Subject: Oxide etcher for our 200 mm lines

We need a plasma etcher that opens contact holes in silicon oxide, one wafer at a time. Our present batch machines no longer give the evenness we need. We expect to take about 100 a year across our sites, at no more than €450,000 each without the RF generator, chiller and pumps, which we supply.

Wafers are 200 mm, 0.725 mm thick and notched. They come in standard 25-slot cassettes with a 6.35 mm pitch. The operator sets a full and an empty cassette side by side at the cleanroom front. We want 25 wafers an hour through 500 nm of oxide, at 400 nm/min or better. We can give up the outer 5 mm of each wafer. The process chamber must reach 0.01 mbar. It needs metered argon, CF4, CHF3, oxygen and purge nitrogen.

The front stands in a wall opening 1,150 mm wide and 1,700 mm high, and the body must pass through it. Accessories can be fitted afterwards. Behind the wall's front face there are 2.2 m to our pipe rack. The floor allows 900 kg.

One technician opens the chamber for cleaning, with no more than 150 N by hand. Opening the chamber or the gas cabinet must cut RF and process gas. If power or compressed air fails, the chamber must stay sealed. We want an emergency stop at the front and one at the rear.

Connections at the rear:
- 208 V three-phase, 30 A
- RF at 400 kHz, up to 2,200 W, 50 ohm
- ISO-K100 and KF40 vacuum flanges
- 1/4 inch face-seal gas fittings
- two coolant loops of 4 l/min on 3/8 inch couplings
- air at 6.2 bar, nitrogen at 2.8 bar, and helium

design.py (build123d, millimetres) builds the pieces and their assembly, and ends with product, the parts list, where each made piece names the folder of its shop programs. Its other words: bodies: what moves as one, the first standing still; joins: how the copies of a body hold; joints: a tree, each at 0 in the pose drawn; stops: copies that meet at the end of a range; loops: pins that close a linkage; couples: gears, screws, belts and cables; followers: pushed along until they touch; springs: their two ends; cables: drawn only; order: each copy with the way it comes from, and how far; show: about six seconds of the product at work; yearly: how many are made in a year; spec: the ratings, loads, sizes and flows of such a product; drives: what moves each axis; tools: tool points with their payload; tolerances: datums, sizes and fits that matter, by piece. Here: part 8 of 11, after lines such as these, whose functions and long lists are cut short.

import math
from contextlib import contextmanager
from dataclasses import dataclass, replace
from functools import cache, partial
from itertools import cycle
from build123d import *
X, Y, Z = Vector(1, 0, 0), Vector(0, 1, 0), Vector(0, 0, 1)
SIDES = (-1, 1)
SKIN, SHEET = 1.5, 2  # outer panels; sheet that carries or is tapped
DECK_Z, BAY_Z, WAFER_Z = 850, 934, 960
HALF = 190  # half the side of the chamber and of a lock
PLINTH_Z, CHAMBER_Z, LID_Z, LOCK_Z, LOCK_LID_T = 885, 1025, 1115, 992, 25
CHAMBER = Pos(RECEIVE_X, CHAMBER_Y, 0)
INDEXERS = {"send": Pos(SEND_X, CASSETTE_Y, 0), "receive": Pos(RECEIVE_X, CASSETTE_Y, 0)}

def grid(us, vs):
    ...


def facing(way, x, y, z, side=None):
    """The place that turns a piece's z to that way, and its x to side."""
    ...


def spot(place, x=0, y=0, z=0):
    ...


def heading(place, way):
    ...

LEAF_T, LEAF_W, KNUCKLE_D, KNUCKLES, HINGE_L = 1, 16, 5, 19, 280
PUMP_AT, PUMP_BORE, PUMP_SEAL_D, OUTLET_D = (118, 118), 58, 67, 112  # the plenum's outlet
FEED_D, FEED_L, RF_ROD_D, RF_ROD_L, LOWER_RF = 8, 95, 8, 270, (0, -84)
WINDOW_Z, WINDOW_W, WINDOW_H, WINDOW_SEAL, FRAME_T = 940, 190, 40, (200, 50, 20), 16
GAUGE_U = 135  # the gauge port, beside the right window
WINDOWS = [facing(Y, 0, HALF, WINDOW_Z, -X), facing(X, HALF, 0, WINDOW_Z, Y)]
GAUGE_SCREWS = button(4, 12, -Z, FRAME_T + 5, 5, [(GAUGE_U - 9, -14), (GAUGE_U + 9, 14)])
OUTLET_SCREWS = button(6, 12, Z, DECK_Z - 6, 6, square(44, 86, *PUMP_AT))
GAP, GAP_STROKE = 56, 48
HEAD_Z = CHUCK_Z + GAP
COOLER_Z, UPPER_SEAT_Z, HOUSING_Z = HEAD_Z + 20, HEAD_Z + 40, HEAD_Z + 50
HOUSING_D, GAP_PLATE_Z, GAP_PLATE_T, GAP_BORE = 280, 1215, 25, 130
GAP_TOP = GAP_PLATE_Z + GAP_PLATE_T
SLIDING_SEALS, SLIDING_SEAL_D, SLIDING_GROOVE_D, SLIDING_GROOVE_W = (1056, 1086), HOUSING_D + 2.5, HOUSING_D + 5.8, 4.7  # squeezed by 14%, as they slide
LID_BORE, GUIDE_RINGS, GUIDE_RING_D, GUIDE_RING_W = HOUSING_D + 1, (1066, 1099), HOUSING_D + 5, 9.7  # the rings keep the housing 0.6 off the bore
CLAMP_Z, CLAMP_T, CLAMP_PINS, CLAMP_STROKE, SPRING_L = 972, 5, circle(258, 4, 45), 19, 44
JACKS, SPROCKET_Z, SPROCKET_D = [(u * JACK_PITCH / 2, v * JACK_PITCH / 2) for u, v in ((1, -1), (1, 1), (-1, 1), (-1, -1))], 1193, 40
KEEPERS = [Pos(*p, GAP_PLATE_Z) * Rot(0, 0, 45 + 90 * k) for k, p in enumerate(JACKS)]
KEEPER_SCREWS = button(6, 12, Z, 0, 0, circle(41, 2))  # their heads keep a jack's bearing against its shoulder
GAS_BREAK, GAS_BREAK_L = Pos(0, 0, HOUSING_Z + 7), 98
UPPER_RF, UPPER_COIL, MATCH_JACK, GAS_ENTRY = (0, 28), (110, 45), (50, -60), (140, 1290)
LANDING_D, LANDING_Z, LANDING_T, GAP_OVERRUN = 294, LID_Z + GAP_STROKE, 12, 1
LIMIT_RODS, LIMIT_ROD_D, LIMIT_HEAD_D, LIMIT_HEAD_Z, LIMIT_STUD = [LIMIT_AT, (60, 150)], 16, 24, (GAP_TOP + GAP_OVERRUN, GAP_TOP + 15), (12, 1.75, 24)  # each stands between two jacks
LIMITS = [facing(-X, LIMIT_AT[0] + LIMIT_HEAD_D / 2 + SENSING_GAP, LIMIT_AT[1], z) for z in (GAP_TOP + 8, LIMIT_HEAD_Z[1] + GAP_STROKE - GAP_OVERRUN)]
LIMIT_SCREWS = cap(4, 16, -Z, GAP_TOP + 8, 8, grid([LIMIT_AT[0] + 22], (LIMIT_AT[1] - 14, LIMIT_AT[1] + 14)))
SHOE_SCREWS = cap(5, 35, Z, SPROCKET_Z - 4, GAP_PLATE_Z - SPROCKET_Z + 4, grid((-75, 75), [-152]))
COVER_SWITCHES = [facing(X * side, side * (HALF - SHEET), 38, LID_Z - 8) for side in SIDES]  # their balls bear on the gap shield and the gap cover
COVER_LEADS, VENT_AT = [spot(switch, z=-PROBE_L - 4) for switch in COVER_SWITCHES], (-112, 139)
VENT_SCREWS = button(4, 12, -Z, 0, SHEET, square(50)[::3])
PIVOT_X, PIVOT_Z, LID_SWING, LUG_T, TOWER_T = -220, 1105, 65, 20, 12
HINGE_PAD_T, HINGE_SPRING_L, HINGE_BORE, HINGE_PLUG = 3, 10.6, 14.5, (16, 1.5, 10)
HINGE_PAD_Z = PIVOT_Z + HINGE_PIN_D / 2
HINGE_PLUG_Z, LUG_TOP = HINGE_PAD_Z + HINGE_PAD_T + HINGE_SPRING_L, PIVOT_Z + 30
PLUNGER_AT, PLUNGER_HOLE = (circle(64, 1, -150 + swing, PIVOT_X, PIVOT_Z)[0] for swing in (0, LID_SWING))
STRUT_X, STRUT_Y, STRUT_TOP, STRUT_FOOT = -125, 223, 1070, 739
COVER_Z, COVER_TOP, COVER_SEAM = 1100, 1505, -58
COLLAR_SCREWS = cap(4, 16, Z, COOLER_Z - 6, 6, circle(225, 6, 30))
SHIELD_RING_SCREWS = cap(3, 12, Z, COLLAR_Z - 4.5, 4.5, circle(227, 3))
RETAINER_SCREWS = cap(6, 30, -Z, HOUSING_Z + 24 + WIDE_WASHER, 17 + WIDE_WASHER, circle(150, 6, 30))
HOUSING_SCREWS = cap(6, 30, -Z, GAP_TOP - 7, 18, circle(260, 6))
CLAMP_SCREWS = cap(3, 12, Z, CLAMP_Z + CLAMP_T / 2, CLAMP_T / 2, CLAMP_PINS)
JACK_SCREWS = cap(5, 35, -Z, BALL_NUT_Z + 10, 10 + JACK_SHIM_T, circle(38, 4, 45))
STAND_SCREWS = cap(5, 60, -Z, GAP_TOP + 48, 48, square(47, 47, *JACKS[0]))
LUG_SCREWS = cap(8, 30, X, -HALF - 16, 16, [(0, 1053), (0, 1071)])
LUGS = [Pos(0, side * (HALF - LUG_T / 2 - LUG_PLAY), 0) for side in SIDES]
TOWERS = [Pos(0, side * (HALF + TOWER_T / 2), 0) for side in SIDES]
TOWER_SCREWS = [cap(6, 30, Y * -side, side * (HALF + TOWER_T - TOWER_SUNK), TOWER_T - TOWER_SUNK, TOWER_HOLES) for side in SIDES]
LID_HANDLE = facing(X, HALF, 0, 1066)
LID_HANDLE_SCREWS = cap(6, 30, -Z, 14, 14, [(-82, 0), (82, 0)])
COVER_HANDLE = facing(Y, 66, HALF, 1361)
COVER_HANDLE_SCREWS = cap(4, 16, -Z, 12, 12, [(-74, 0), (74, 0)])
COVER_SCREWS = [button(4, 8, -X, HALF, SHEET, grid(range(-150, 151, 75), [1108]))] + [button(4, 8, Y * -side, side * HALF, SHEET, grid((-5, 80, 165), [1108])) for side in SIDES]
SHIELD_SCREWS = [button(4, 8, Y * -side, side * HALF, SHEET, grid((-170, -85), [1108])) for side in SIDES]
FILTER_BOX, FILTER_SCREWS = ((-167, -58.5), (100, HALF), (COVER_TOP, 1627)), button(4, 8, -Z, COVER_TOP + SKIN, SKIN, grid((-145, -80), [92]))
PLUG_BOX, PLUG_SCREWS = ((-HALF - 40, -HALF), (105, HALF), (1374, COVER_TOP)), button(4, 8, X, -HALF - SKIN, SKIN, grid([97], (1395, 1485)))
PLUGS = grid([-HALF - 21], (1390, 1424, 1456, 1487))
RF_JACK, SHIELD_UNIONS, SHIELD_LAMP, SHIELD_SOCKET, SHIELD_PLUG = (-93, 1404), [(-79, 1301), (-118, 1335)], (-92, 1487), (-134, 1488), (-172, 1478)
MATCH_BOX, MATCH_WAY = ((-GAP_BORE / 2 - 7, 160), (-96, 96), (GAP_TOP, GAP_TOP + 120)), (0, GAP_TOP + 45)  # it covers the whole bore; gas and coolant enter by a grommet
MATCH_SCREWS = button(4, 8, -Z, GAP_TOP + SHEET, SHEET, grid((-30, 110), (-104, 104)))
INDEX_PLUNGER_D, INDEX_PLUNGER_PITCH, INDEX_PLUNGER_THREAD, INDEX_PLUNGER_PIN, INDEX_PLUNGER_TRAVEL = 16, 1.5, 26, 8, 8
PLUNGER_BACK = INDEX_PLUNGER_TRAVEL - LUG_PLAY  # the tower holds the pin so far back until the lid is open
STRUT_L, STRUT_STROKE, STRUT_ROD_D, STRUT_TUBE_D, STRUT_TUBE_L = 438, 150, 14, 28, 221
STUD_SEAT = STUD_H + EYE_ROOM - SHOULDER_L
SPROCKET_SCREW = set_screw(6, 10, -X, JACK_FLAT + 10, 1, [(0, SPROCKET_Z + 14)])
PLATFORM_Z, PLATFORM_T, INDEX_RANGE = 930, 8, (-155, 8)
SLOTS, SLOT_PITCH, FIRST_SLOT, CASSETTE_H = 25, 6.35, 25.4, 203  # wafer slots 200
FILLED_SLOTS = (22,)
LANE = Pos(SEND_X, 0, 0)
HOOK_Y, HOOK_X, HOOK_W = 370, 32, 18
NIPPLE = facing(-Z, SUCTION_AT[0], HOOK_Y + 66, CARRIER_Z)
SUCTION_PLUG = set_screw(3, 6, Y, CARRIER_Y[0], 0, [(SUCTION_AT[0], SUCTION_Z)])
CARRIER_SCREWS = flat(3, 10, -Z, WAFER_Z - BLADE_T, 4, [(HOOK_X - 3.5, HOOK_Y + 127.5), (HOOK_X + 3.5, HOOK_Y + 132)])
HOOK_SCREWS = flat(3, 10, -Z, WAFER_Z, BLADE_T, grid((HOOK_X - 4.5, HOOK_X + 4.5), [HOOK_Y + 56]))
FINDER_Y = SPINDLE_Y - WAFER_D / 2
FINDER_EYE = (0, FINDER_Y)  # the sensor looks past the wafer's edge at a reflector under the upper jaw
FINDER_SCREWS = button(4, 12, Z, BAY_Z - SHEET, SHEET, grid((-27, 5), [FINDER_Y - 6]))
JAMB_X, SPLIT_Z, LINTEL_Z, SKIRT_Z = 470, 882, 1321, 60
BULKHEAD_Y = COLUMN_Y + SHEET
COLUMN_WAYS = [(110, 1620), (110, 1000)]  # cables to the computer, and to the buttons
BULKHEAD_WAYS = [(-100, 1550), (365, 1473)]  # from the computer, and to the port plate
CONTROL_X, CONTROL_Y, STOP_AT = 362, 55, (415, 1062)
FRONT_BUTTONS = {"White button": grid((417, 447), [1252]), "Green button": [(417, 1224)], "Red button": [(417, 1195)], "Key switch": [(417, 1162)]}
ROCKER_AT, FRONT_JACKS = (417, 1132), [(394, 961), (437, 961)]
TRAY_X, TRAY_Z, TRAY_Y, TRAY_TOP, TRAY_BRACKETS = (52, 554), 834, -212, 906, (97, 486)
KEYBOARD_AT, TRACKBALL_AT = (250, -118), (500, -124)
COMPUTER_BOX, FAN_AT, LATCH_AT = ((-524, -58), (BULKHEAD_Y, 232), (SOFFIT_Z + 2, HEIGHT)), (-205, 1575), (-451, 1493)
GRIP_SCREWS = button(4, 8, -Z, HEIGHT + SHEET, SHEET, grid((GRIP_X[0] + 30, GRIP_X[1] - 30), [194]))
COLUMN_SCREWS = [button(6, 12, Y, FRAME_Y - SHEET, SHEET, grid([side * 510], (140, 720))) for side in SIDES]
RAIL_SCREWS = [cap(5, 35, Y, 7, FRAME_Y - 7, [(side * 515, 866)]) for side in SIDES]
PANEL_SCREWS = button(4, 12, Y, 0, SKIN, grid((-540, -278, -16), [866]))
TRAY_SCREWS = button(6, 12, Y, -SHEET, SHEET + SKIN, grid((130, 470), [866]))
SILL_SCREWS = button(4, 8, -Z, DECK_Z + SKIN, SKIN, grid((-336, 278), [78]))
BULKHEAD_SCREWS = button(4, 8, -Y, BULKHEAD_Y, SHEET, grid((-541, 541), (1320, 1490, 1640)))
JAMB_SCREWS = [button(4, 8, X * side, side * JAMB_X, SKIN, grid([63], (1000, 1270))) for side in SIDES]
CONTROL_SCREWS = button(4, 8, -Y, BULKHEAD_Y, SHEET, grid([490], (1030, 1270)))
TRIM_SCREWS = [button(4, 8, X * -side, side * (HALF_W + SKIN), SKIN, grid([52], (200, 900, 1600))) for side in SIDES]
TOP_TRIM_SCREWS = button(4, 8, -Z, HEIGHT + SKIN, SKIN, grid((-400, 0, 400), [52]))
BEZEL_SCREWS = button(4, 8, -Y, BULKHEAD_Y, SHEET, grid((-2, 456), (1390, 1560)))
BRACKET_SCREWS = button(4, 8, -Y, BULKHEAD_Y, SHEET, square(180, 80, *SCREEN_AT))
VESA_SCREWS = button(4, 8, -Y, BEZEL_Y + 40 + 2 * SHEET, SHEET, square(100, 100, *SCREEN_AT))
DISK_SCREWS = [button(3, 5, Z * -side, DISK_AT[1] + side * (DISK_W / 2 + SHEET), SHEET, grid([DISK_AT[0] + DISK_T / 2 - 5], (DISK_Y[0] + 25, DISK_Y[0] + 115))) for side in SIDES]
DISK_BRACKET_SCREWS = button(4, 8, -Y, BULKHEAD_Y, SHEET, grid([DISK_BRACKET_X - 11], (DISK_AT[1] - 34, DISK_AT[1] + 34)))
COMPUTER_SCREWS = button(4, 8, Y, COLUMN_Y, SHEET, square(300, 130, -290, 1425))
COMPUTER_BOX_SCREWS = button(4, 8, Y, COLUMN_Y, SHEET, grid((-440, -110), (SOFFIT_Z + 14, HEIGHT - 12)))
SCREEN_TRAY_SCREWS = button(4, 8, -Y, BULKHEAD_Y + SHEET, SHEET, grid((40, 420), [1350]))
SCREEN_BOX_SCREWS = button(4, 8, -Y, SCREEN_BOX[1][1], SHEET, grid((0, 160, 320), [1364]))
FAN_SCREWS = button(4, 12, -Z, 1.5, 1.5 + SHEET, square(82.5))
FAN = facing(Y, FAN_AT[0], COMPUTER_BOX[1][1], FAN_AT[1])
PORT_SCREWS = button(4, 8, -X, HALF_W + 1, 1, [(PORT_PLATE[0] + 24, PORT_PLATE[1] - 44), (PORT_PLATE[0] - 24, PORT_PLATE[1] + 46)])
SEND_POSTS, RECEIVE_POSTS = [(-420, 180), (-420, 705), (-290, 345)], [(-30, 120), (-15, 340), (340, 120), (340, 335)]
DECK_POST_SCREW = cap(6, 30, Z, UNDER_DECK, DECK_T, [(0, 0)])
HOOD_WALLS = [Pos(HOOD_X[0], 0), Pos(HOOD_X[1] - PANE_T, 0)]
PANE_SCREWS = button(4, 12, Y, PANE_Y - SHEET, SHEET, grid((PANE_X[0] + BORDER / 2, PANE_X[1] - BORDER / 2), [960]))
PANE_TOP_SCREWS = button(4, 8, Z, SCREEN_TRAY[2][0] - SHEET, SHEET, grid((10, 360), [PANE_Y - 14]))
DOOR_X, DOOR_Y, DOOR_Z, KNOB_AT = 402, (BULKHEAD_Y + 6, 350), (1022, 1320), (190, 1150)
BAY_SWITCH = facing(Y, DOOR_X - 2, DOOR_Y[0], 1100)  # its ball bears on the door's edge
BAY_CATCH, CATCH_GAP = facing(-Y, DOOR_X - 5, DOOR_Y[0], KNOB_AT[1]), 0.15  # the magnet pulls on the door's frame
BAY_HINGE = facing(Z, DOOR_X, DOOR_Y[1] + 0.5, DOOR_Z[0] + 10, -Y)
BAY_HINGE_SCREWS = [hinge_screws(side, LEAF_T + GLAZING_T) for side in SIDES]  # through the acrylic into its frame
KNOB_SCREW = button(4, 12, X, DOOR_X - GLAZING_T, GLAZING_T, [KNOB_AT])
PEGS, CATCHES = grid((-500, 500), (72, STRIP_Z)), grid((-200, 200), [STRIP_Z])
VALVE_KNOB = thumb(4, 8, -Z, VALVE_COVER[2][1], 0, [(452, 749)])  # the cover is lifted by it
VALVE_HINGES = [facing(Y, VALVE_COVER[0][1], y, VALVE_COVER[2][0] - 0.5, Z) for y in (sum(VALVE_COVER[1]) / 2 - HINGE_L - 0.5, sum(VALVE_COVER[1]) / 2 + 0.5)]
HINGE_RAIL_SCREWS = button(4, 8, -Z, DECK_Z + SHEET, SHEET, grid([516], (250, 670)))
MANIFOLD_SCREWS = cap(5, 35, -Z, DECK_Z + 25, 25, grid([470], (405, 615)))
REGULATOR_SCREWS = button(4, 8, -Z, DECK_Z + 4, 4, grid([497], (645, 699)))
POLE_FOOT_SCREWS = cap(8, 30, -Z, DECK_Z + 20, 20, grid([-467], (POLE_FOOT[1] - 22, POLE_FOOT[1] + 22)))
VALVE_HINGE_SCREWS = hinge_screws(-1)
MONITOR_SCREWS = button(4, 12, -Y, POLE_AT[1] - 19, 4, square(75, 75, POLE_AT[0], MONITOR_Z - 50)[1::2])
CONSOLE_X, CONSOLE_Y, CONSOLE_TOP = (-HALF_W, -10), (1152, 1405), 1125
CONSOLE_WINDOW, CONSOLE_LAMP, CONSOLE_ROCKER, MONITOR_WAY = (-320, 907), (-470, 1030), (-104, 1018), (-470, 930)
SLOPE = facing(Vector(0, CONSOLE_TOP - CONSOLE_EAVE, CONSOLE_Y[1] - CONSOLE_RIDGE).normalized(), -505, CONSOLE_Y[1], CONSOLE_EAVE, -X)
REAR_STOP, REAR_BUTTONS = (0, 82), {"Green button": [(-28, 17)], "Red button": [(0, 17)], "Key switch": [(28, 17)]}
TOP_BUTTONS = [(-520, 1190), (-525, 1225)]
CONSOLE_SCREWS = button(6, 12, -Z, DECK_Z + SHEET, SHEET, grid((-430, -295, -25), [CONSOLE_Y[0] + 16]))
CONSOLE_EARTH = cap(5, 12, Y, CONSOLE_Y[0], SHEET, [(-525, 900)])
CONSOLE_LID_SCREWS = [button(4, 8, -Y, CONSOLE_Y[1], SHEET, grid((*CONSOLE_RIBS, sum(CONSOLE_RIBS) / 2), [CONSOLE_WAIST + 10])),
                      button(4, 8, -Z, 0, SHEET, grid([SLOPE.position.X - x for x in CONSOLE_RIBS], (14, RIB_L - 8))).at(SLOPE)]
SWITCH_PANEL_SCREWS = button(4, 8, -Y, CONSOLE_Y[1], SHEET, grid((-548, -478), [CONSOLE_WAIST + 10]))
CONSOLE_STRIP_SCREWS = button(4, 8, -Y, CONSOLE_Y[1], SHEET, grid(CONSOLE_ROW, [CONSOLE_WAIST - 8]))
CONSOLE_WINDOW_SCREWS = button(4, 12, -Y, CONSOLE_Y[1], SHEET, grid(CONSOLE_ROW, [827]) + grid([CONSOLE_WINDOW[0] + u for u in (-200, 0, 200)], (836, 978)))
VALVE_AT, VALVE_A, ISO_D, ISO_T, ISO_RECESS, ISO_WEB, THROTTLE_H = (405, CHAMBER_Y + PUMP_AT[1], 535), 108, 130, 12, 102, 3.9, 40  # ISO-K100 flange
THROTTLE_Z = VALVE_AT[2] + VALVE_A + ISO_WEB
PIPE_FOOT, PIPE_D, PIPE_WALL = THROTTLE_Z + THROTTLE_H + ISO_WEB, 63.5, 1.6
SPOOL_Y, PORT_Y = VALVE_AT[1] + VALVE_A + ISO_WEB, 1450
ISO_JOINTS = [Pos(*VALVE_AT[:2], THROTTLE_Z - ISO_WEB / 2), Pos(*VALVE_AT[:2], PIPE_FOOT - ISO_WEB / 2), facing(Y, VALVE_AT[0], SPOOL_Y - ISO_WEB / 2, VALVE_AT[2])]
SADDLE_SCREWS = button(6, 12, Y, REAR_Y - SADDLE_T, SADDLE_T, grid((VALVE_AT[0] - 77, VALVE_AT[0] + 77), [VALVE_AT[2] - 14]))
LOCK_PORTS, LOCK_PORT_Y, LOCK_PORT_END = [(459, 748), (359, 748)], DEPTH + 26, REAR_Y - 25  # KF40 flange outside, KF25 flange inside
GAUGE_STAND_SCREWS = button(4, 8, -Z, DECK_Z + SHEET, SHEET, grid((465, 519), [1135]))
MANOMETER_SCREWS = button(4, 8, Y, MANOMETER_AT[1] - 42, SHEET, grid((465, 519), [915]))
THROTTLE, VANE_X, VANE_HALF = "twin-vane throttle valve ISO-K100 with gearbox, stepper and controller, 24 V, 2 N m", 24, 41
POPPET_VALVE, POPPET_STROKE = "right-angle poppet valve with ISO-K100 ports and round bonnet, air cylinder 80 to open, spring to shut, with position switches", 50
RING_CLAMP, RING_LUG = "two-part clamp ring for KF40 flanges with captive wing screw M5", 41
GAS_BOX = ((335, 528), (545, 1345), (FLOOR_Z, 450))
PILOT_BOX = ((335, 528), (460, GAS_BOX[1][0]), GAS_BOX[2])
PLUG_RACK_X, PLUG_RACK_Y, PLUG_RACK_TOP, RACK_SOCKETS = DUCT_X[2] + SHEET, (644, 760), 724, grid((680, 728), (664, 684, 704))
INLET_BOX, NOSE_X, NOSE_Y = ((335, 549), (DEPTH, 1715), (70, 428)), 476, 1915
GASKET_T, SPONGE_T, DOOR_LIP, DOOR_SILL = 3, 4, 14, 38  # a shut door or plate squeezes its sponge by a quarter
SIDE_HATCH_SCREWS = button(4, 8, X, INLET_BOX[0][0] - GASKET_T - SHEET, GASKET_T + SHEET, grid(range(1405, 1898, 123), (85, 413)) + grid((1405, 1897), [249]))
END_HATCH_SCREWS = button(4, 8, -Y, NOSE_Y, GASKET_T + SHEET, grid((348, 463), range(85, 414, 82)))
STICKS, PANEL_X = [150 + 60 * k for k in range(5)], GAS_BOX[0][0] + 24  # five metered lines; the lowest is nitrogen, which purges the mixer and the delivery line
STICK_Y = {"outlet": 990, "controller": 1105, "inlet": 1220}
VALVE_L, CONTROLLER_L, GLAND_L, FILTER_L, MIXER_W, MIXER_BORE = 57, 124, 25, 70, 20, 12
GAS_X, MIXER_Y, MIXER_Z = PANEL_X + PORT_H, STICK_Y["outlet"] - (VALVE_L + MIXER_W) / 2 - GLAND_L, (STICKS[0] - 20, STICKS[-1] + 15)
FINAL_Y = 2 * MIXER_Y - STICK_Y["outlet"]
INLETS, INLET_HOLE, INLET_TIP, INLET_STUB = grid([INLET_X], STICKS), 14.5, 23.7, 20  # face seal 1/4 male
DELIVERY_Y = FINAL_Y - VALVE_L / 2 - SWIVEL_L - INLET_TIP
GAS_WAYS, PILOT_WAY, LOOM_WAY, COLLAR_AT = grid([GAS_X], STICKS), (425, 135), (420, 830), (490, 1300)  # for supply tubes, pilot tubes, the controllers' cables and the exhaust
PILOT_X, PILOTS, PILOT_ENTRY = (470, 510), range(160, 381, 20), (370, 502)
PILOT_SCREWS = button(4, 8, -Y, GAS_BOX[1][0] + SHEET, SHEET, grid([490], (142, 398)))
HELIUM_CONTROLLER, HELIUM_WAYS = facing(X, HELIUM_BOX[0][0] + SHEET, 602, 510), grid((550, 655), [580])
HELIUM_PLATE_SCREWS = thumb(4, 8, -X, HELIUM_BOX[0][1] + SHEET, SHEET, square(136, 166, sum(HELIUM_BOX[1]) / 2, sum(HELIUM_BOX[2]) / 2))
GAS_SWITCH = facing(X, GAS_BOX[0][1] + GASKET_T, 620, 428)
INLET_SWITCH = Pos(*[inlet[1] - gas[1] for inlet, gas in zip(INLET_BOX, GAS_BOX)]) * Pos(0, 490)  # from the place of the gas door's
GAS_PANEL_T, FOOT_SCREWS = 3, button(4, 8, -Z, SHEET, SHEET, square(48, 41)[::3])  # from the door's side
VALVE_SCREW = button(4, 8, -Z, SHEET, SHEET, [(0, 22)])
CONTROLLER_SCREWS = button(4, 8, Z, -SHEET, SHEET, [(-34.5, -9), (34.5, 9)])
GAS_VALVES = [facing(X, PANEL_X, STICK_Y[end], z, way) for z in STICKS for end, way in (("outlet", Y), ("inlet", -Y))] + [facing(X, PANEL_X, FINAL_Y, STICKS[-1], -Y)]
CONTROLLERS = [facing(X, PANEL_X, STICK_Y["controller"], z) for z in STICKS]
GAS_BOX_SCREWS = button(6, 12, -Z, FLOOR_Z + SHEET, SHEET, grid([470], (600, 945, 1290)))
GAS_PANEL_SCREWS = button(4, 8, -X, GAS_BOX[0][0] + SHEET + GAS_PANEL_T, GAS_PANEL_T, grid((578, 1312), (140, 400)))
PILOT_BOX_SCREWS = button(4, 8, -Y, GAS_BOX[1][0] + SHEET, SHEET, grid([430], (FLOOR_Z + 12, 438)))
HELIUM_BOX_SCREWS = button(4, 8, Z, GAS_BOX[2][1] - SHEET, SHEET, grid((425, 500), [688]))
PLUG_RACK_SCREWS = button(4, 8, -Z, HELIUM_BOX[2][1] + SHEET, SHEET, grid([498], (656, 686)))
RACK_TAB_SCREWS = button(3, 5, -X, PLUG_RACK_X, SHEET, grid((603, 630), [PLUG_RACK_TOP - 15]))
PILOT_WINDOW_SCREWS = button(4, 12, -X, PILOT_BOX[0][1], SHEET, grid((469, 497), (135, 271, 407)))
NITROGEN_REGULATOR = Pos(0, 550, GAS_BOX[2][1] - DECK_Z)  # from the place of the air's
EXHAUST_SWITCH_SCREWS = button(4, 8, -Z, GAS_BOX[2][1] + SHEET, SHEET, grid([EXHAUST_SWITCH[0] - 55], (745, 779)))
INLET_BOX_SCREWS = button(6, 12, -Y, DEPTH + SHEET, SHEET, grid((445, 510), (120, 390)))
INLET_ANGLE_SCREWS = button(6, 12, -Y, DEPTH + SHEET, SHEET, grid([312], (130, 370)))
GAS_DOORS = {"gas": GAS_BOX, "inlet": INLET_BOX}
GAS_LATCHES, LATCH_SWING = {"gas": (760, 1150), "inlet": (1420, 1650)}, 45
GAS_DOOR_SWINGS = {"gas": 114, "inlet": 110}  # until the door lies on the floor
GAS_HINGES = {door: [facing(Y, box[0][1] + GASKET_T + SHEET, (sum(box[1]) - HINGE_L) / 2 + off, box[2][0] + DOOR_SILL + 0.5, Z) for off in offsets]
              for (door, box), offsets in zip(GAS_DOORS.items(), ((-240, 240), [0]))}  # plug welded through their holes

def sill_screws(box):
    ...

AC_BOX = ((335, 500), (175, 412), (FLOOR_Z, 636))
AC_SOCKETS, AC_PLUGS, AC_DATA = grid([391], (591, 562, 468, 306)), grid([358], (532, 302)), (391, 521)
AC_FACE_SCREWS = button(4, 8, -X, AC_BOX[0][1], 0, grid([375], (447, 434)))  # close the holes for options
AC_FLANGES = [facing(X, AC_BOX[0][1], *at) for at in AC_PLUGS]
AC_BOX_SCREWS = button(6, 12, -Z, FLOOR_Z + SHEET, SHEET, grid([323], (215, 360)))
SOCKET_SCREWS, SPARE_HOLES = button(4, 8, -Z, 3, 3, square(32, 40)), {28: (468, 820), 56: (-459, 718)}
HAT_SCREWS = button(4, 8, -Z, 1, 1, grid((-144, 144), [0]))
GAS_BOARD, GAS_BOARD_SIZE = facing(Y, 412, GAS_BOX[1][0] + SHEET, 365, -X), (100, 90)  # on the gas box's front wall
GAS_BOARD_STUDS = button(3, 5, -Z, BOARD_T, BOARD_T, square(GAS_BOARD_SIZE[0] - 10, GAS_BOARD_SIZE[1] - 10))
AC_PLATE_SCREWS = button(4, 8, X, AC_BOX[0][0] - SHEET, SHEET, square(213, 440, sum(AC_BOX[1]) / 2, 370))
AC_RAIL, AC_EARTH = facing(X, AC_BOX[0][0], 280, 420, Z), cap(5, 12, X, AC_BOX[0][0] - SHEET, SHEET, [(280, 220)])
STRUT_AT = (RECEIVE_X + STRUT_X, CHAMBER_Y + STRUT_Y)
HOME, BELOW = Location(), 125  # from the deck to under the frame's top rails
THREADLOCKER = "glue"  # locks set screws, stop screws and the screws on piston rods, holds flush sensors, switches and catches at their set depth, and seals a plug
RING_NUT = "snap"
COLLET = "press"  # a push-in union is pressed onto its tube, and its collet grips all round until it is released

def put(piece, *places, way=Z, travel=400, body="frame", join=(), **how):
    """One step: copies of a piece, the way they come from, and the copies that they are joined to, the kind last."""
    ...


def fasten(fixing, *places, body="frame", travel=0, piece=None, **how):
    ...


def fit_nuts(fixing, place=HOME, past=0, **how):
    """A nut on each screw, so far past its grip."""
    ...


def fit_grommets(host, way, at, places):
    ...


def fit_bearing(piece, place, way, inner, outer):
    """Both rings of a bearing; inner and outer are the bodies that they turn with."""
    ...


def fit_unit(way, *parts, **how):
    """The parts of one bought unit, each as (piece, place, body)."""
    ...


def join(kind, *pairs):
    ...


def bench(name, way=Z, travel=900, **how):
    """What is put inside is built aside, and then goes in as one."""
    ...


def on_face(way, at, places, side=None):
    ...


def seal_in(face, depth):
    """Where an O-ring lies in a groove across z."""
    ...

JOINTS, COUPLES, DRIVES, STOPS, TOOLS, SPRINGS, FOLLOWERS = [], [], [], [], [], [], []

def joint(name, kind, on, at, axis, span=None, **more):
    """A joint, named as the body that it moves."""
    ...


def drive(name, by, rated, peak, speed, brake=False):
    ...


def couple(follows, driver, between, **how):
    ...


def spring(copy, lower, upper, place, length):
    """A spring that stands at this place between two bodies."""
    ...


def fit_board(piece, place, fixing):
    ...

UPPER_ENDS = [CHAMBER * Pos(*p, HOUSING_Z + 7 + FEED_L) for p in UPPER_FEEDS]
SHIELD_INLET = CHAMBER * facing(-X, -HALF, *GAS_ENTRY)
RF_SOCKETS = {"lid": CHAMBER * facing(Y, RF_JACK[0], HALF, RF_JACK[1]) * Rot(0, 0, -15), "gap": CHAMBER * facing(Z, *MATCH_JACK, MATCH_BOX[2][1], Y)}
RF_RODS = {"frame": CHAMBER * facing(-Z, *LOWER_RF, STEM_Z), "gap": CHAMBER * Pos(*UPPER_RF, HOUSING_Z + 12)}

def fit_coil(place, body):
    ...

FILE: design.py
def fit_bay():
    with bench("send deck"):
        send = put("Send deck")
        put("Deck post", *[Pos(*p) for p in SEND_POSTS], way=-Z, join=(send, "weld"))
        with bench("notch finder"):
            finder = put("Notch finder", LANE)
            put("Finder sensor", LANE * Pos(*FINDER_EYE, 943), way=-Z, join=(finder, "glue"))
            put("Finder reflector", LANE * Pos(0, FINDER_Y, 970.5), way=X, join=(finder, "glue"))
        fasten(FINDER_SCREWS, LANE)
    with bench("receive deck"):
        receive = put("Receive deck")
        put("Deck post", *[Pos(*p) for p in RECEIVE_POSTS], way=-Z, join=(receive, "weld"))
    fasten(DECK_POST_SCREW, *[Pos(*p) for p in SEND_POSTS + RECEIVE_POSTS], travel=BELOW)
    with bench("hook", -Y, 600):
        carrier = put("Hook carrier", LANE, body="shuttle")
        fasten(SUCTION_PLUG, LANE, body="shuttle", join=(carrier, THREADLOCKER))
        put("Vacuum nipple", LANE * NIPPLE, way=-Z, body="shuttle")
        hook = put("Shuttle hook", LANE, body="shuttle")
        fasten(HOOK_SCREWS, LANE, body="shuttle")
    fasten(CARRIER_SCREWS, LANE, body="shuttle")
    TOOLS.append({"on": hook, "at": spot(LANE, HOOK_X, HOOK_Y, WAFER_Z), "payload_kg": 0.053})
    with bench("bay pane"):
        put("Pane frame", way=-Y, join=(put("Bay pane"), "glue"))
    fasten(PANE_SCREWS)
    with bench("bay door", X):
        frame = put("Door frame", way=-X, body="bay door", join=(put("Bay door", body="bay door"), "glue"))
    hang("bay door", [BAY_HINGE], (0, 90), holds_by=[f"Panel catch-{2 * len(CATCHES) + 1}", frame])  # its stay is taut then
    fasten(BAY_HINGE_SCREWS[0], BAY_HINGE)
    fasten(BAY_HINGE_SCREWS[1], BAY_HINGE, body="bay door")
    put("Door knob", *on_face(X, DOOR_X, [KNOB_AT]), way=X, body="bay door")
    fasten(KNOB_SCREW, body="bay door")


def hang(door, places, span, welded=(), **more):
    for place in places:
        leaves = fit_unit(heading(place, Y), ("Fixed hinge leaf", place, "frame"), ("Moving hinge leaf", place, door))
        join("weld", *[(leaf, to) for leaf, to in zip(leaves, welded) if to])
    joint(door, "hinge", "frame", spot(places[0], 0, KNUCKLE_D / 2, 100), heading(places[0], Z), span, **{"holds_by": "hand", **more})


def fit_lid():
    for place, fixing in zip(TOWERS, TOWER_SCREWS):
        put("Hinge tower", CHAMBER * place)
        fasten(fixing, CHAMBER)
    put("Lid seal", CHAMBER * seal_in(CHAMBER_Z, -1))
    with bench("lid"):
        lid = put("Chamber lid", CHAMBER, body="lid")
        put("Sliding seal", *[CHAMBER * Pos(0, 0, z) for z in SLIDING_SEALS], body="lid", in_place="opened")
        put("Guide ring", *[CHAMBER * Pos(0, 0, z) for z in GUIDE_RINGS], body="lid", in_place="opened")
        sprung, _ = put("Lid lug", *[CHAMBER * lug for lug in LUGS], way=-X, body="lid")
        fasten(LUG_SCREWS, *[CHAMBER * lug for lug in LUGS], body="lid")
        put("Lid handle", CHAMBER * LID_HANDLE, way=X, body="lid")
        fasten(LID_HANDLE_SCREWS, CHAMBER * LID_HANDLE, body="lid")
    for k, side in enumerate(SIDES, 1):
        put("Hinge pin", CHAMBER * facing(Y * -side, PIVOT_X, side * (HALF + TOWER_T), PIVOT_Z), way=Y * side, travel=60, join=(f"Hinge tower-{k}", "press"))
    for piece, z in (("Hinge pad", HINGE_PAD_Z), ("Hinge spring", HINGE_PAD_Z + HINGE_PAD_T)):
        put(piece, CHAMBER * LUGS[0] * Pos(PIVOT_X, 0, z), travel=60, body="lid")
    put("Hinge plug", CHAMBER * LUGS[0] * Pos(PIVOT_X, 0, HINGE_PLUG_Z + HINGE_PLUG[2]), travel=60, body="lid", join=(sprung, THREADLOCKER))
    plunger = CHAMBER * LUGS[0] * on_face(Y, INDEX_PLUNGER_THREAD - LUG_T / 2, [PLUNGER_AT])[0]
    barrel, pin = fit_unit(Y, ("Lid lock body", plunger, "lid"), ("Lid lock pin", plunger * Pos(0, 0, PLUNGER_BACK), "lid lock"), travel=60)
    join(THREADLOCKER, (barrel, sprung))
    put("Jack shim", *[CHAMBER * Pos(*p) for p in JACKS], body="lid")
    with bench("upper electrode"):
        electrode = put("Upper electrode", CHAMBER, body="gap")
        cover = put("Upper electrode cover", CHAMBER, body="gap", join=(electrode, "braze"))
        feeds = put("Feed tube", *[end * Pos(0, 0, -FEED_L) for end in UPPER_ENDS], body="gap", join=(cover, "braze"))
        join(COLLET, *zip(put("Feed union", *UPPER_ENDS, body="gap"), feeds))
        put("Gas break", CHAMBER * GAS_BREAK, body="gap")
        put("Gas gland", CHAMBER * GAS_BREAK * Pos(0, 0, GAS_BREAK_L), body="gap")
        put("RF rod", RF_RODS["gap"], body="gap")
        with bench("showerhead", -Z):
            head = put("Showerhead", CHAMBER, body="gap")
            halves = [put("Half ring", CHAMBER * Rot(0, 0, turn), way=way, body="gap", join=(head, "glue")) for turn, way in ((0, Y), (180, -Y))]
            put("Showerhead collar", CHAMBER, body="gap", join=(*halves, "glue"))
            for k in range(2):
                put("Baffle", CHAMBER * Pos(0, 0, HEAD_Z + 6 + 7 * k) * Rot(0, 0, 15 * k), body="gap")
        fasten(COLLAR_SCREWS, CHAMBER, body="gap")
        put("Shield ring", CHAMBER, way=-Z, body="gap")
        fasten(SHIELD_RING_SCREWS, CHAMBER, body="gap", piece="Alumina screw")
        put("Electrode seal", CHAMBER * seal_in(UPPER_SEAT_Z, -1), body="gap")
        put("Upper insulator", CHAMBER, body="gap")
        put("Clamp pin", *[CHAMBER * Pos(*p) for p in CLAMP_PINS], body="clamp")
        put("Clamp ring", CHAMBER, way=-Z, body="clamp")
        fasten(CLAMP_SCREWS, CHAMBER, body="clamp", piece="Alumina screw")
        for seat in [CHAMBER * Pos(*p, HOUSING_Z + 3) for p in CLAMP_PINS]:
            spring(put("Clamp spring", seat, body="gap"), "clamp", "gap", seat, SPRING_L)
        put("Insulator seal", CHAMBER * seal_in(HOUSING_Z, 1), body="gap")
        housing = put("Electrode housing", CHAMBER, body="gap")
        put("Electrode retainer", CHAMBER, body="gap")
        fasten(RETAINER_SCREWS, CHAMBER, body="gap", piece="Retainer screw")
    with bench("gap drive"):
        plate = put("Gap plate", CHAMBER, body="gap")
        for k, p in enumerate(JACKS, 1):
            place, jack = CHAMBER * Pos(*p), f"gap screw {k}"
            rings = fit_bearing("Jack bearing", place * Pos(0, 0, GAP_PLATE_Z), -Z, jack, "gap")
            fasten(KEEPER_SCREWS, CHAMBER * KEEPERS[k - 1], body="gap")
            sprocket = put("Gap sprocket", place, way=-Z, body=jack)
            screw, nut = fit_unit(-Z, ("Gap ball screw", place, jack), ("Gap ball nut", place, "lid"))  # the nut never leaves its screw
            fasten(SPROCKET_SCREW, place, body=jack, join=(sprocket, THREADLOCKER))
            put("Jack lock nut", place * Pos(0, 0, GAP_PLATE_Z + 16), body=jack)
            join("press", *zip(rings, (screw, plate)))
            joint(jack, "hinge", "gap", spot(place, z=GAP_PLATE_Z + 8), Z)
            if k == 1:
                couple(jack, "gap", [screw, nut], ratio=72, unit=True)
            else:
                couple(jack, "gap screw 1", [f"Gap sprocket-{k}", "Gap sprocket-1"], belt="Gap chain-1")  # each runs in a nut of its own, as the first does
        put("Gap chain", CHAMBER, body="gap", in_place="wound")
        put("Chain shoe", CHAMBER, way=-Z, body="gap")
        fasten(SHOE_SCREWS, CHAMBER, body="gap")
        limit_block = put("Limit block", CHAMBER, body="gap")
        fasten(LIMIT_SCREWS, CHAMBER, body="gap")
        put("Home sensor", *[CHAMBER * limit for limit in LIMITS], way=X, body="gap", join=(limit_block, THREADLOCKER))
    fasten(HOUSING_SCREWS, CHAMBER, body="gap")
    fasten(JACK_SCREWS, *[CHAMBER * Pos(*p) for p in JACKS], body="lid")
    rod, _ = put("Limit rod", *[CHAMBER * Pos(*p, LID_Z) for p in LIMIT_RODS], body="lid", join=(lid, THREADLOCKER))
    for switch in COVER_SWITCHES:
        put("Interlock switch", CHAMBER * switch, way=heading(switch, Z), body="lid", join=(lid, THREADLOCKER))
    motor = CHAMBER * Pos(*JACKS[0], GAP_TOP + 40)
    coupling = put("Gap coupling", CHAMBER * Pos(*JACKS[0], GAP_TOP + 4), body="gap screw 1", join=("Gap ball screw-1", "clamp"))
    put("Gap motor stand", CHAMBER, body="gap")
    by = fit_unit(Z, ("Gap motor case", motor, "gap"), ("Gap motor shaft", motor, "gap screw 1"))
    join("clamp", (coupling, by[1]))
    fasten(STAND_SCREWS, CHAMBER, body="gap")
    put("Blocking capacitor", RF_RODS["gap"] * Pos(0, 0, RF_ROD_L), body="gap")
    fit_coil(CHAMBER * Pos(*UPPER_COIL, GAP_TOP), "gap")
    box = put("Upper match box", CHAMBER, body="gap")
    put("RF jack", RF_SOCKETS["gap"], body="gap", join=(box, RING_NUT))
    put("Grommet", CHAMBER * facing(-X, MATCH_BOX[0][0], *MATCH_WAY), way=-X, travel=30, body="gap", join=(box, "press"))
    fasten(MATCH_SCREWS, CHAMBER, body="gap")
    with bench("gap shield"):
        shield = put("Gap shield", CHAMBER, body="lid")
        put("Match fan", CHAMBER * Pos(*VENT_AT, COVER_TOP), way=-Z, body="lid")
        fasten(VENT_SCREWS, CHAMBER * Pos(*VENT_AT, COVER_TOP), body="lid")
        put("Gas inlet", SHIELD_INLET, way=-X, body="lid", join=(shield, "weld"))
        put("Gas gland", SHIELD_INLET * Pos(0, 0, INLET_TIP), way=-X, body="lid")
        with bench("filter box"):
            box = put("Filter box", CHAMBER, body="lid")
            put("Filter grille", CHAMBER, way=-Y, body="lid", join=(box, "weld"))
        fasten(FILTER_SCREWS, CHAMBER, body="lid")
        box = put("Plug box", CHAMBER, way=-X, body="lid")
        fasten(PLUG_SCREWS, CHAMBER, body="lid")
        for piece, places, host in (("Round socket", PLUGS, box), ("Round socket", [SHIELD_PLUG], shield), ("Hose union", SHIELD_UNIONS, shield),
                                    ("Pilot lamp", [SHIELD_LAMP], shield), ("Data socket", [SHIELD_SOCKET], shield)):
            put(piece, *[CHAMBER * p for p in on_face(Y, HALF, places)], way=Y, body="lid", join=(host, RING_NUT))
        put("RF jack", RF_SOCKETS["lid"], way=Y, body="lid", join=(shield, RING_NUT))
    with bench("gap cover"):
        put("Gap cover", CHAMBER, body="lid")
        put("Cover handle", CHAMBER * COVER_HANDLE, way=Y, body="lid")
        fasten(COVER_HANDLE_SCREWS, CHAMBER * COVER_HANDLE, body="lid")
    for fixing in SHIELD_SCREWS + COVER_SCREWS:
        fasten(fixing, CHAMBER, body="lid")
    studs = {"lid": CHAMBER * facing(Y, STRUT_X, HALF, STRUT_TOP), "frame": CHAMBER * facing(-Y, STRUT_X, 2 * STRUT_Y - HALF, STRUT_FOOT)}
    put("Strut stud", studs["frame"], way=-Y, travel=40)
    put("Strut stud", studs["lid"], way=Y, travel=40, body="lid")
    fit_unit(Z, ("Gas spring rod", facing(Y, *STRUT_AT, STRUT_FOOT + STRUT_L, -Z), "strut rod"), ("Gas spring tube", facing(Y, *STRUT_AT, STRUT_TOP, -Z), "strut tube"),
             path=[[25, 0, 0], [0, 0, 180]])
    for body, place in studs.items():
        put("Strut bolt", place * Pos(0, 0, STUD_SEAT), way=heading(place, Z), travel=35, body=body)
    joint("lid", "hinge", "frame", spot(CHAMBER, PIVOT_X, 0, PIVOT_Z), -Y, (0, LID_SWING), holds_by=["Gas spring tube-1", "Gas spring rod-1"])
    joint("lid lock", "slide", "lid", spot(plunger), -Y, (0, PLUNGER_BACK))
    FOLLOWERS.append({"joint": "lid lock", "between": [pin, "Hinge tower-1"], "toward": 1})
    joint("strut rod", "hinge", "frame", (*STRUT_AT, STRUT_FOOT), Y)
    joint("strut tube", "slide", "strut rod", (*STRUT_AT, STRUT_TOP - 150), Z)
    joint("gap", "slide", "lid", spot(CHAMBER, z=COVER_Z), Z, (-GAP_STROKE, GAP_OVERRUN))
    STOPS.extend([{"joint": "gap", "at": -GAP_STROKE, "between": [housing, lid]}, {"joint": "gap", "at": GAP_OVERRUN, "between": [plate, rod]}])
    joint("clamp", "slide", "gap", spot(CHAMBER, *CLAMP_PINS[0], UPPER_SEAT_Z), Z, (0, CLAMP_STROKE))
    FOLLOWERS.append({"joint": "clamp", "between": ["Clamp ring-1", "Focus ring-1"], "toward": -1})  # with a wafer on the dome, its lip lands on the wafer first
    drive("gap", by, 9000, 18000, 10, brake=True)

def fit_pump_line():
    with bench("pump pipe", -Z, 160):
        pipe = put("Pump pipe")
        put("Outlet flange", CHAMBER, join=(pipe, "weld"))
        put("Pipe flange", Pos(*VALVE_AT[:2], PIPE_FOOT), way=-Z, join=(pipe, "weld"))
        put("Flange seal", CHAMBER * Pos(*PUMP_AT) * seal_in(DECK_Z, -1))
    fasten(OUTLET_SCREWS, CHAMBER, travel=BELOW)

    def clamp_up(place, start, room=0):
        along = heading(place, Z)
        for seat in [place * Rot(0, 0, start + 90 * k) for k in range(4)]:
            put("Plain claw", seat, path=[list(along * 2.5), list(heading(seat, X) * 10), *[list(heading(seat, Y) * 40)] * (not room)])
            put("Tapped claw", seat, path=[list(along * -10.5), list(heading(seat, X) * 25 - along * room)])

    put("Centering ring", ISO_JOINTS[1], way=-Z, travel=30)
    seats = {body: Pos(*VALVE_AT[:2], THROTTLE_Z + THROTTLE_H / 2) * Rot(0, 0, turn) for body, turn in (("throttle", 0), ("second vane", 180))}
    case, *vanes = fit_unit(-Z, ("Throttle valve", Pos(*VALVE_AT[:2], THROTTLE_Z), "frame"), *[("Throttle vane", seat, body) for body, seat in seats.items()], travel=100)
    joint("throttle", "hinge", "frame", spot(seats["throttle"], VANE_X), Y, (0, 90))
    joint("second vane", "hinge", "frame", spot(seats["second vane"], VANE_X), Y)
    couple("second vane", "throttle", vanes[::-1], ratio=-1, unit=True)
    drive("throttle", [case, vanes[0]], 2, 2.5, 90)
    clamp_up(ISO_JOINTS[1] * Rot(180, 0, 0), 22.5)
    put("Centering ring", ISO_JOINTS[0], way=-Z, travel=30)
    by = fit_unit(-Z, ("Isolation valve", Pos(VALVE_AT), "frame"), ("Isolation poppet", Pos(VALVE_AT), "poppet"), travel=100)
    joint("poppet", "slide", "frame", Vector(VALVE_AT) - Y * 90, -Y, (0, POPPET_STROKE))
    drive("poppet", by, 1500, 1500, 50)
    clamp_up(ISO_JOINTS[0], 22.5)
    put("Centering ring", ISO_JOINTS[2], way=Y)
    x, _, z = VALVE_AT
    with bench("pump port", Y):
        spool = put("Port tube", facing(Y, x, SPOOL_Y + ISO_T, z))
        put("Port flange", facing(Y, x, SPOOL_Y, z), way=-Y, join=(spool, "weld"))
        outer = put("Port flange", facing(-Y, x, PORT_Y, z), way=Y, join=(spool, "weld"))
    clamp_up(ISO_JOINTS[2] * Rot(180, 0, 0), 45, 100)
    put("Port saddle", way=-Z, travel=100, join=(spool, "weld"))
    fasten(SADDLE_SCREWS, path=[[0, -17, 0], [0, 0, -90], [0, -400, 0]])
    put("Port cap", facing(Y, x, PORT_Y, z), way=Y, join=(outer, "snap"))
    joints = on_face(Y, LOCK_PORT_Y + ISO_WEB / 2, LOCK_PORTS)
    put("KF ring", *joints, way=Y)
    tee = put("Lock tee", joints[0] * Pos(0, 0, ISO_WEB / 2), way=Y)
    for place, turn in zip([*joints, joints[0] * Pos(0, 0, 73 + ISO_WEB / 2)], (270, 90, 180)):
        seat = place * Rot(0, 0, turn)
        for side, half in zip(SIDES, (seat, seat * Rot(0, 180, 0))):
            out = heading(seat, X) * side
            put("Clamp half", half, path=[list(out * 15), [0, 9, 0], list(out * (40 if side > 0 else 28))], join=(tee, "clamp"))
        put("Clamp wing screw", seat * facing(X, 10, RING_LUG, 0), way=heading(seat, X), travel=25)
    put("Gauge port seal", CHAMBER * WINDOWS[1] * Pos(GAUGE_U, 0) * seal_in(FRAME_T, -1), way=X)
    put("Gauge stand")
    fasten(GAUGE_STAND_SCREWS)
    put("Manometer", way=Y)
    fasten(MANOMETER_SCREWS)
    put("Gauge valve", way=X)
    fasten(GAUGE_SCREWS, CHAMBER * WINDOWS[1], path=[[12.5, 0, 0], [0, 60, 0]])


def fit_latches(door, box):
    """Welded to the bare box; gives each latch's joint with its hook."""
    (_, face), _, (_, top) = GAS_DOORS[door]
    hooks = {}
    for k, y in enumerate(GAS_LATCHES[door], 1):
        place, latch = Pos(face + GASKET_T + SHEET, y, top), f"{door} latch {k}"
        base, hooks[latch] = fit_unit(Z, ("Latch base", place, "frame"), ("Latch hook", place, latch))
        join("weld", (base, box))
        joint(latch, "hinge", "frame", spot(place, -45, 0, 8), -Y, (0, LATCH_SWING), holds_by=[base, hooks[latch]])
    return hooks


def fit_gas_door(door, hooks, **after):
    """Sill, hinge and door are welded before the gasket goes on; the hooks are lifted to let them in."""
    name, body = door.capitalize(), f"{door} door"
    *_, catch = hooks.values()
    with bench(body, X, aside={hook: [0, 0, 10] for hook in hooks.values()}):
        sill, leaf = put(f"{name} door sill"), put(f"{name} door", body=body)
        hang(body, GAS_HINGES[door], (0, GAS_DOOR_SWINGS[door]), (sill, leaf), holds_by=[catch, leaf], after={**after, **dict.fromkeys(hooks, LATCH_SWING)})
        put(f"{name} door gasket", way=-X, body=body, join=(leaf, "glue"))
    fasten(sill_screws(GAS_DOORS[door]))


def join_gas_lines():
    """From the mixer outward; gives the gland of the delivery tube, and the filters."""
    def in_line(y, way=Y, zs=STICKS):
        return on_face(way, y, grid([GAS_X], zs))

    mixer = put("Gas mixer", Pos(GAS_X, MIXER_Y))
    for side, z in zip(SIDES, MIXER_Z):
        put("Mixer plug", facing(Z * -side, GAS_X, MIXER_Y, z), way=Z * side, join=(mixer, "weld"))
    put("Gas gland", *in_line(STICK_Y["outlet"] - VALVE_L / 2, -Y), way=Y, join=(mixer, "weld"))
    put("Gas gland", *in_line(FINAL_Y + VALVE_L / 2, Y, STICKS[-1:]), way=-Y, join=(mixer, "weld"))
    put("Gas valve", *GAS_VALVES[:-1:2], way=Y)
    put("Flow controller", *CONTROLLERS, way=Y)
    put("Gas valve", *GAS_VALVES[1::2], way=Y)
    put("Gas valve", GAS_VALVES[-1], way=-Y)
    return put("Gas inlet", *in_line(DELIVERY_Y, Y, STICKS[-1:]), way=-Y), put("Gas filter", *in_line(STICK_Y["inlet"] + VALVE_L / 2), way=Y)


def fit_gas_boxes():
    with bench("gas box", X):
        box = put("Gas box")
        put("Exhaust collar", Pos(*COLLAR_AT, GAS_BOX[2][1]), join=(box, "weld"))
        put("Switch bracket", way=X, join=(box, "weld"))
        hooks = fit_latches("gas", box)
        put("Way gasket", way=Y, join=(box, "glue"))
        fit_grommets(box, Z, GAS_BOX[2][1], [LOOM_WAY])
        with bench("gas panel", path=[[60, 0, 0], [0, 0, -12], [400, 0, 0]]):
            put("Gas panel")
            with bench("gas lines", X):
                outlet, filters = join_gas_lines()
            fasten(VALVE_SCREW, *GAS_VALVES, travel=140)
            fasten(FOOT_SCREWS, *CONTROLLERS, travel=140)
        fasten(GAS_PANEL_SCREWS)
        put("Delivery tube", path=[[0, 0, -70], [300, 0, 0]], join=(outlet, "weld"))
        put("Interlock switch", GAS_SWITCH, way=X, join=("Switch bracket-1", THREADLOCKER))
        put("Pilot manifold", way=-Y)
        fasten(PILOT_SCREWS, path=[[0, 28, 0], [200, 0, 0]])
        with bench("pilot box", -Y):
            fit_grommets(put("Pilot box"), Z, PILOT_BOX[2][1], [PILOT_ENTRY])
            put("Pilot window", way=Y)
            fasten(PILOT_WINDOW_SCREWS)
        fasten(PILOT_BOX_SCREWS, path=[[0, 28, 0], [200, 0, 0]])
        fit_board("Gas board", GAS_BOARD, GAS_BOARD_STUDS)
        with bench("helium box"):
            helium = put("Helium box")
            put("Helium duct", join=(helium, "weld"))
            put("Helium controller", HELIUM_CONTROLLER, way=X)
            fasten(CONTROLLER_SCREWS, HELIUM_CONTROLLER)
            put("Helium plate", way=X)
            fasten(HELIUM_PLATE_SCREWS)
        fasten(HELIUM_BOX_SCREWS)
        rack = put("Plug rack")
        fasten(PLUG_RACK_SCREWS)
        fasten(RACK_TAB_SCREWS)
        put("Data socket", *on_face(X, PLUG_RACK_X, RACK_SOCKETS), way=X, join=(rack, "snap"))
        put("Exhaust switch")
        fasten(EXHAUST_SWITCH_SCREWS)
        put("Air regulator", NITROGEN_REGULATOR)
        fasten(REGULATOR_SCREWS, NITROGEN_REGULATOR)
    fasten(GAS_BOX_SCREWS)
    fit_gas_door("gas", hooks, **{"right panel": 400})
    with bench("AC box", X):
        box = put("AC box")
        put("Round socket", *on_face(X, AC_BOX[0][1], AC_SOCKETS), way=X, join=(box, RING_NUT))
        put("Flange socket", *AC_FLANGES, way=X)
        fasten(SOCKET_SCREWS, *AC_FLANGES)
        put("Data socket", *on_face(X, AC_BOX[0][1], [AC_DATA], Z), way=X, join=(box, "snap"))
        fasten(AC_FACE_SCREWS)
        with bench("AC plate", -X):
            put("AC plate")
            rail = put("Top-hat rail", AC_RAIL, way=X)
            fasten(HAT_SCREWS, AC_RAIL)
            fasten(AC_EARTH)
            fit_nuts(AC_EARTH)
            put("Terminal row", AC_RAIL, way=X, join=(rail, "snap"))
        fasten(AC_PLATE_SCREWS)
    fasten(AC_BOX_SCREWS)
    with bench("inlet box", Y):
        box = put("Inlet box")
        put("Inlet angle", way=-X, join=(box, "weld"))
        put("Inlet nose", way=X, join=(box, "weld"))
        put("Switch bracket", INLET_SWITCH, way=X, join=(box, "weld"))
        hooks = fit_latches("inlet", box)
        put("Interlock switch", INLET_SWITCH * GAS_SWITCH, way=X, join=("Switch bracket-2", THREADLOCKER))
        put("Inlet end gasket", way=Y)
        with bench("gas inlets", Y):
            plate = put("Inlet end plate")
            inlets = put("Gas inlet", *on_face(Y, NOSE_Y, INLETS), way=Y, join=(plate, "weld"))
            supplies = put("Supply tube", *[Pos(0, 0, z) for z in STICKS], way=-Y)
            join("weld", *zip(supplies, inlets), *zip(supplies, filters))  # orbital welds
            put("Inlet cap", *on_face(Y, NOSE_Y, INLETS), way=Y)
        fasten(END_HATCH_SCREWS)
        put("Inlet side gasket", way=-X)
        put("Inlet side plate", way=-X)
        fasten(SIDE_HATCH_SCREWS)
    fasten(INLET_BOX_SCREWS, travel=40)
    fasten(INLET_ANGLE_SCREWS)
    fit_gas_door("inlet", hooks)


def fit_controls(host, places, stop):
    for piece, spots in places.items():
        put(piece, *spots, way=heading(spots[0], Z), join=(host, RING_NUT))
    parts = [put(piece, stop, way=heading(stop, Z)) for piece in ("Stop guard", "Stop button")]
    join(RING_NUT, (parts[-1], host))


def fit_console():
    with bench("console", path=[[0, 0, 110], [0, 600, 0]]):
        front = put("Console front")
        cheeks = [put("Left console cheek", way=-X, join=(front, "weld")), put("Right console cheek", way=X, join=(front, "weld"))]
        put("Console back", way=Y, join=(*cheeks, "weld"))
        put("Console strip")
        fasten(CONSOLE_STRIP_SCREWS)
        panel = put("Console switch panel", join=(cheeks[0], front, "weld"))
        fasten(SWITCH_PANEL_SCREWS)
        put("Console window", way=-Y, travel=100)
        fasten(CONSOLE_WINDOW_SCREWS)
        places = {piece: [SLOPE * Pos(*p) for p in spots] for piece, spots in REAR_BUTTONS.items()}
        fit_controls(panel, {**places, "White button": on_face(Z, CONSOLE_TOP, TOP_BUTTONS)}, SLOPE * Pos(*REAR_STOP))
        put("Pilot lamp", *on_face(-Y, CONSOLE_Y[0], [CONSOLE_LAMP]), way=-Y, join=(front, RING_NUT))
        fit_grommets(front, -Y, CONSOLE_Y[0], [MONITOR_WAY])
        fasten(CONSOLE_EARTH)
        fit_nuts(CONSOLE_EARTH, travel=40)
    fasten(CONSOLE_SCREWS)
    lid = put("Console lid", path=[[0, 0, 40], [0, 400, 0]])
    for fixing in CONSOLE_LID_SCREWS:
        fasten(fixing)
    put("Rocker switch", *on_face(Y, CONSOLE_Y[1], [CONSOLE_ROCKER], Z), way=Y, join=(lid, "snap"))
    put("Monitor arm")
    fasten(POLE_FOOT_SCREWS)
    put("Service monitor", way=-Y)
    fasten(MONITOR_SCREWS)


def fit_front():
    for side, piece, fixing in zip(SIDES, ("Left column", "Right column"), COLUMN_SCREWS):
        upright = put(piece, way=X * side)
        fasten(fixing)
        fit_grommets(upright, X * -side, side * (JAMB_X + SKIN), COLUMN_WAYS[:1 + (side > 0)])
    put("Front rail", way=-Y)
    for fixing in RAIL_SCREWS:
        fasten(fixing)
        fit_nuts(fixing, path=[[0, 10, 0], [0, 0, 900]])
    with bench("bulkhead"):
        fit_grommets(put("Bulkhead"), Y, BULKHEAD_Y, BULKHEAD_WAYS)
        put("Computer", way=Y)
        fasten(COMPUTER_SCREWS)
        with bench("computer cover", Y):
            cover = put("Computer cover")
            put("Fan", FAN, way=-Y)
            put("Fan guard", FAN, way=Y)
            fasten(FAN_SCREWS, FAN)
            put("Cover grip")
            fasten(GRIP_SCREWS)
            put("Flush latch", *on_face(Y, COMPUTER_BOX[1][1], [LATCH_AT]), way=Y, join=(cover, "snap"))  # serves as a pull: the cover is screwed on, not latched
        fasten(COMPUTER_BOX_SCREWS)
        with bench("screen", -Y):
            put("Screen bracket")
            put("Screen", way=-Y)
            fasten(VESA_SCREWS)
        fasten(BRACKET_SCREWS)
        with bench("disk drive", -Y):
            put("Disk bracket")
            put("Disk drive", way=X)
            for fixing in DISK_SCREWS:
                fasten(fixing)
        fasten(DISK_BRACKET_SCREWS)
        for piece, fixing, way in (("Screen bezel", BEZEL_SCREWS, -Y), ("Screen tray", SCREEN_TRAY_SCREWS, Y)):
            put(piece, way=way)
            fasten(fixing)
    fasten(BULKHEAD_SCREWS)
    fasten(PANE_TOP_SCREWS)
    put("Screen cover")
    fasten(SCREEN_BOX_SCREWS)
    put("Port plate", way=X)
    fasten(PORT_SCREWS)
    put("Lower panel", way=-Y)
    fasten(PANEL_SCREWS)
    put("Sill", path=[[0, 0, 60], [0, -300, 0]])
    fasten(SILL_SCREWS, travel=110)
    with bench("fascia", -Y):
        fascia = put("Fascia")
        for piece in ("Lintel strip", "Recess strip"):
            put(piece, way=Y, join=(fascia, "weld"))
    put("Fascia plate", way=-Y, join=(fascia, "glue"))
    for fixing in JAMB_SCREWS:
        fasten(fixing)
    with bench("control panel", path=[[-60, 0, 0], [0, -300, 0]]):
        panel = put("Control panel")
        put("Interlock switch", BAY_SWITCH, way=Y, join=(panel, THREADLOCKER))
        put("Panel catch", BAY_CATCH * Pos(0, 0, CATCH_GAP), way=Y, join=(panel, THREADLOCKER))
        places = {**FRONT_BUTTONS, "Rocker switch": [ROCKER_AT], "Round socket": FRONT_JACKS}
        fit_controls(panel, {piece: on_face(-Y, CONTROL_Y, spots) for piece, spots in places.items()}, *on_face(-Y, CONTROL_Y, [STOP_AT]))
    fasten(CONTROL_SCREWS)
    with bench("keyboard tray", -Y):
        tray = put("Keyboard tray")
        put("Tray bracket", *[Pos(x, 0) for x in TRAY_BRACKETS], way=-Z, join=(tray, "weld"))
    fasten(TRAY_SCREWS)
    put("Keyboard", Pos(*KEYBOARD_AT, TRAY_Z), way=-Y, join=(tray, "rests"))
    case = put("Trackball case", Pos(*TRACKBALL_AT, TRAY_Z), way=-Y, join=(tray, "rests"))
    put("Trackball ball", Pos(*TRACKBALL_AT, TRAY_Z), join=(case, "rests"))
    for piece, fixing in zip(("Left trim", "Right trim", "Top trim"), [*TRIM_SCREWS, TOP_TRIM_SCREWS]):
        put(piece, way=-fixing.way)
        fasten(fixing)
    with bench("hood", path=[[0, 0, 7], [0, -900, 0]]):
        roof = put("Hood roof")
        walls = [put("Hood wall", place, way=X * side, join=(roof, "glue")) for side, place in zip(SIDES, HOOD_WALLS)]
    join("rests", *zip(walls, ("Send deck-1", "Receive deck-1")))
    with bench("cassette", path=[[0, 0, 30], [0, -500, 0]]):
        seat = INDEXERS["send"] * Pos(0, 0, PLATFORM_Z)
        cassette = put("Cassette", seat, body="send indexer", join=("Cassette platform-1", "rests"))
        put("Wafer", *[seat * Pos(0, 0, FIRST_SLOT - 0.9 + k * SLOT_PITCH) for k in FILLED_SLOTS], way=Y, body="send indexer", join=(cassette, "rests"))


def fit_valves():
    put("Air manifold", way=X)
    fasten(MANIFOLD_SCREWS)
    put("Air regulator", way=X)
    fasten(REGULATOR_SCREWS)
    put("Hinge rail", way=X)
    fasten(HINGE_RAIL_SCREWS)
    with bench("valve cover", X):
        cover = put("Valve cover", body="valve cover")
        hang("valve cover", VALVE_HINGES, (0, 147), (None, cover))  # its weight keeps it shut against the exit lock, and open on the side panel
        put("Valve window", way=-X, body="valve cover", join=(cover, "glue"))
        fasten(VALVE_KNOB, body="valve cover")
    fasten(VALVE_HINGE_SCREWS, *VALVE_HINGES)
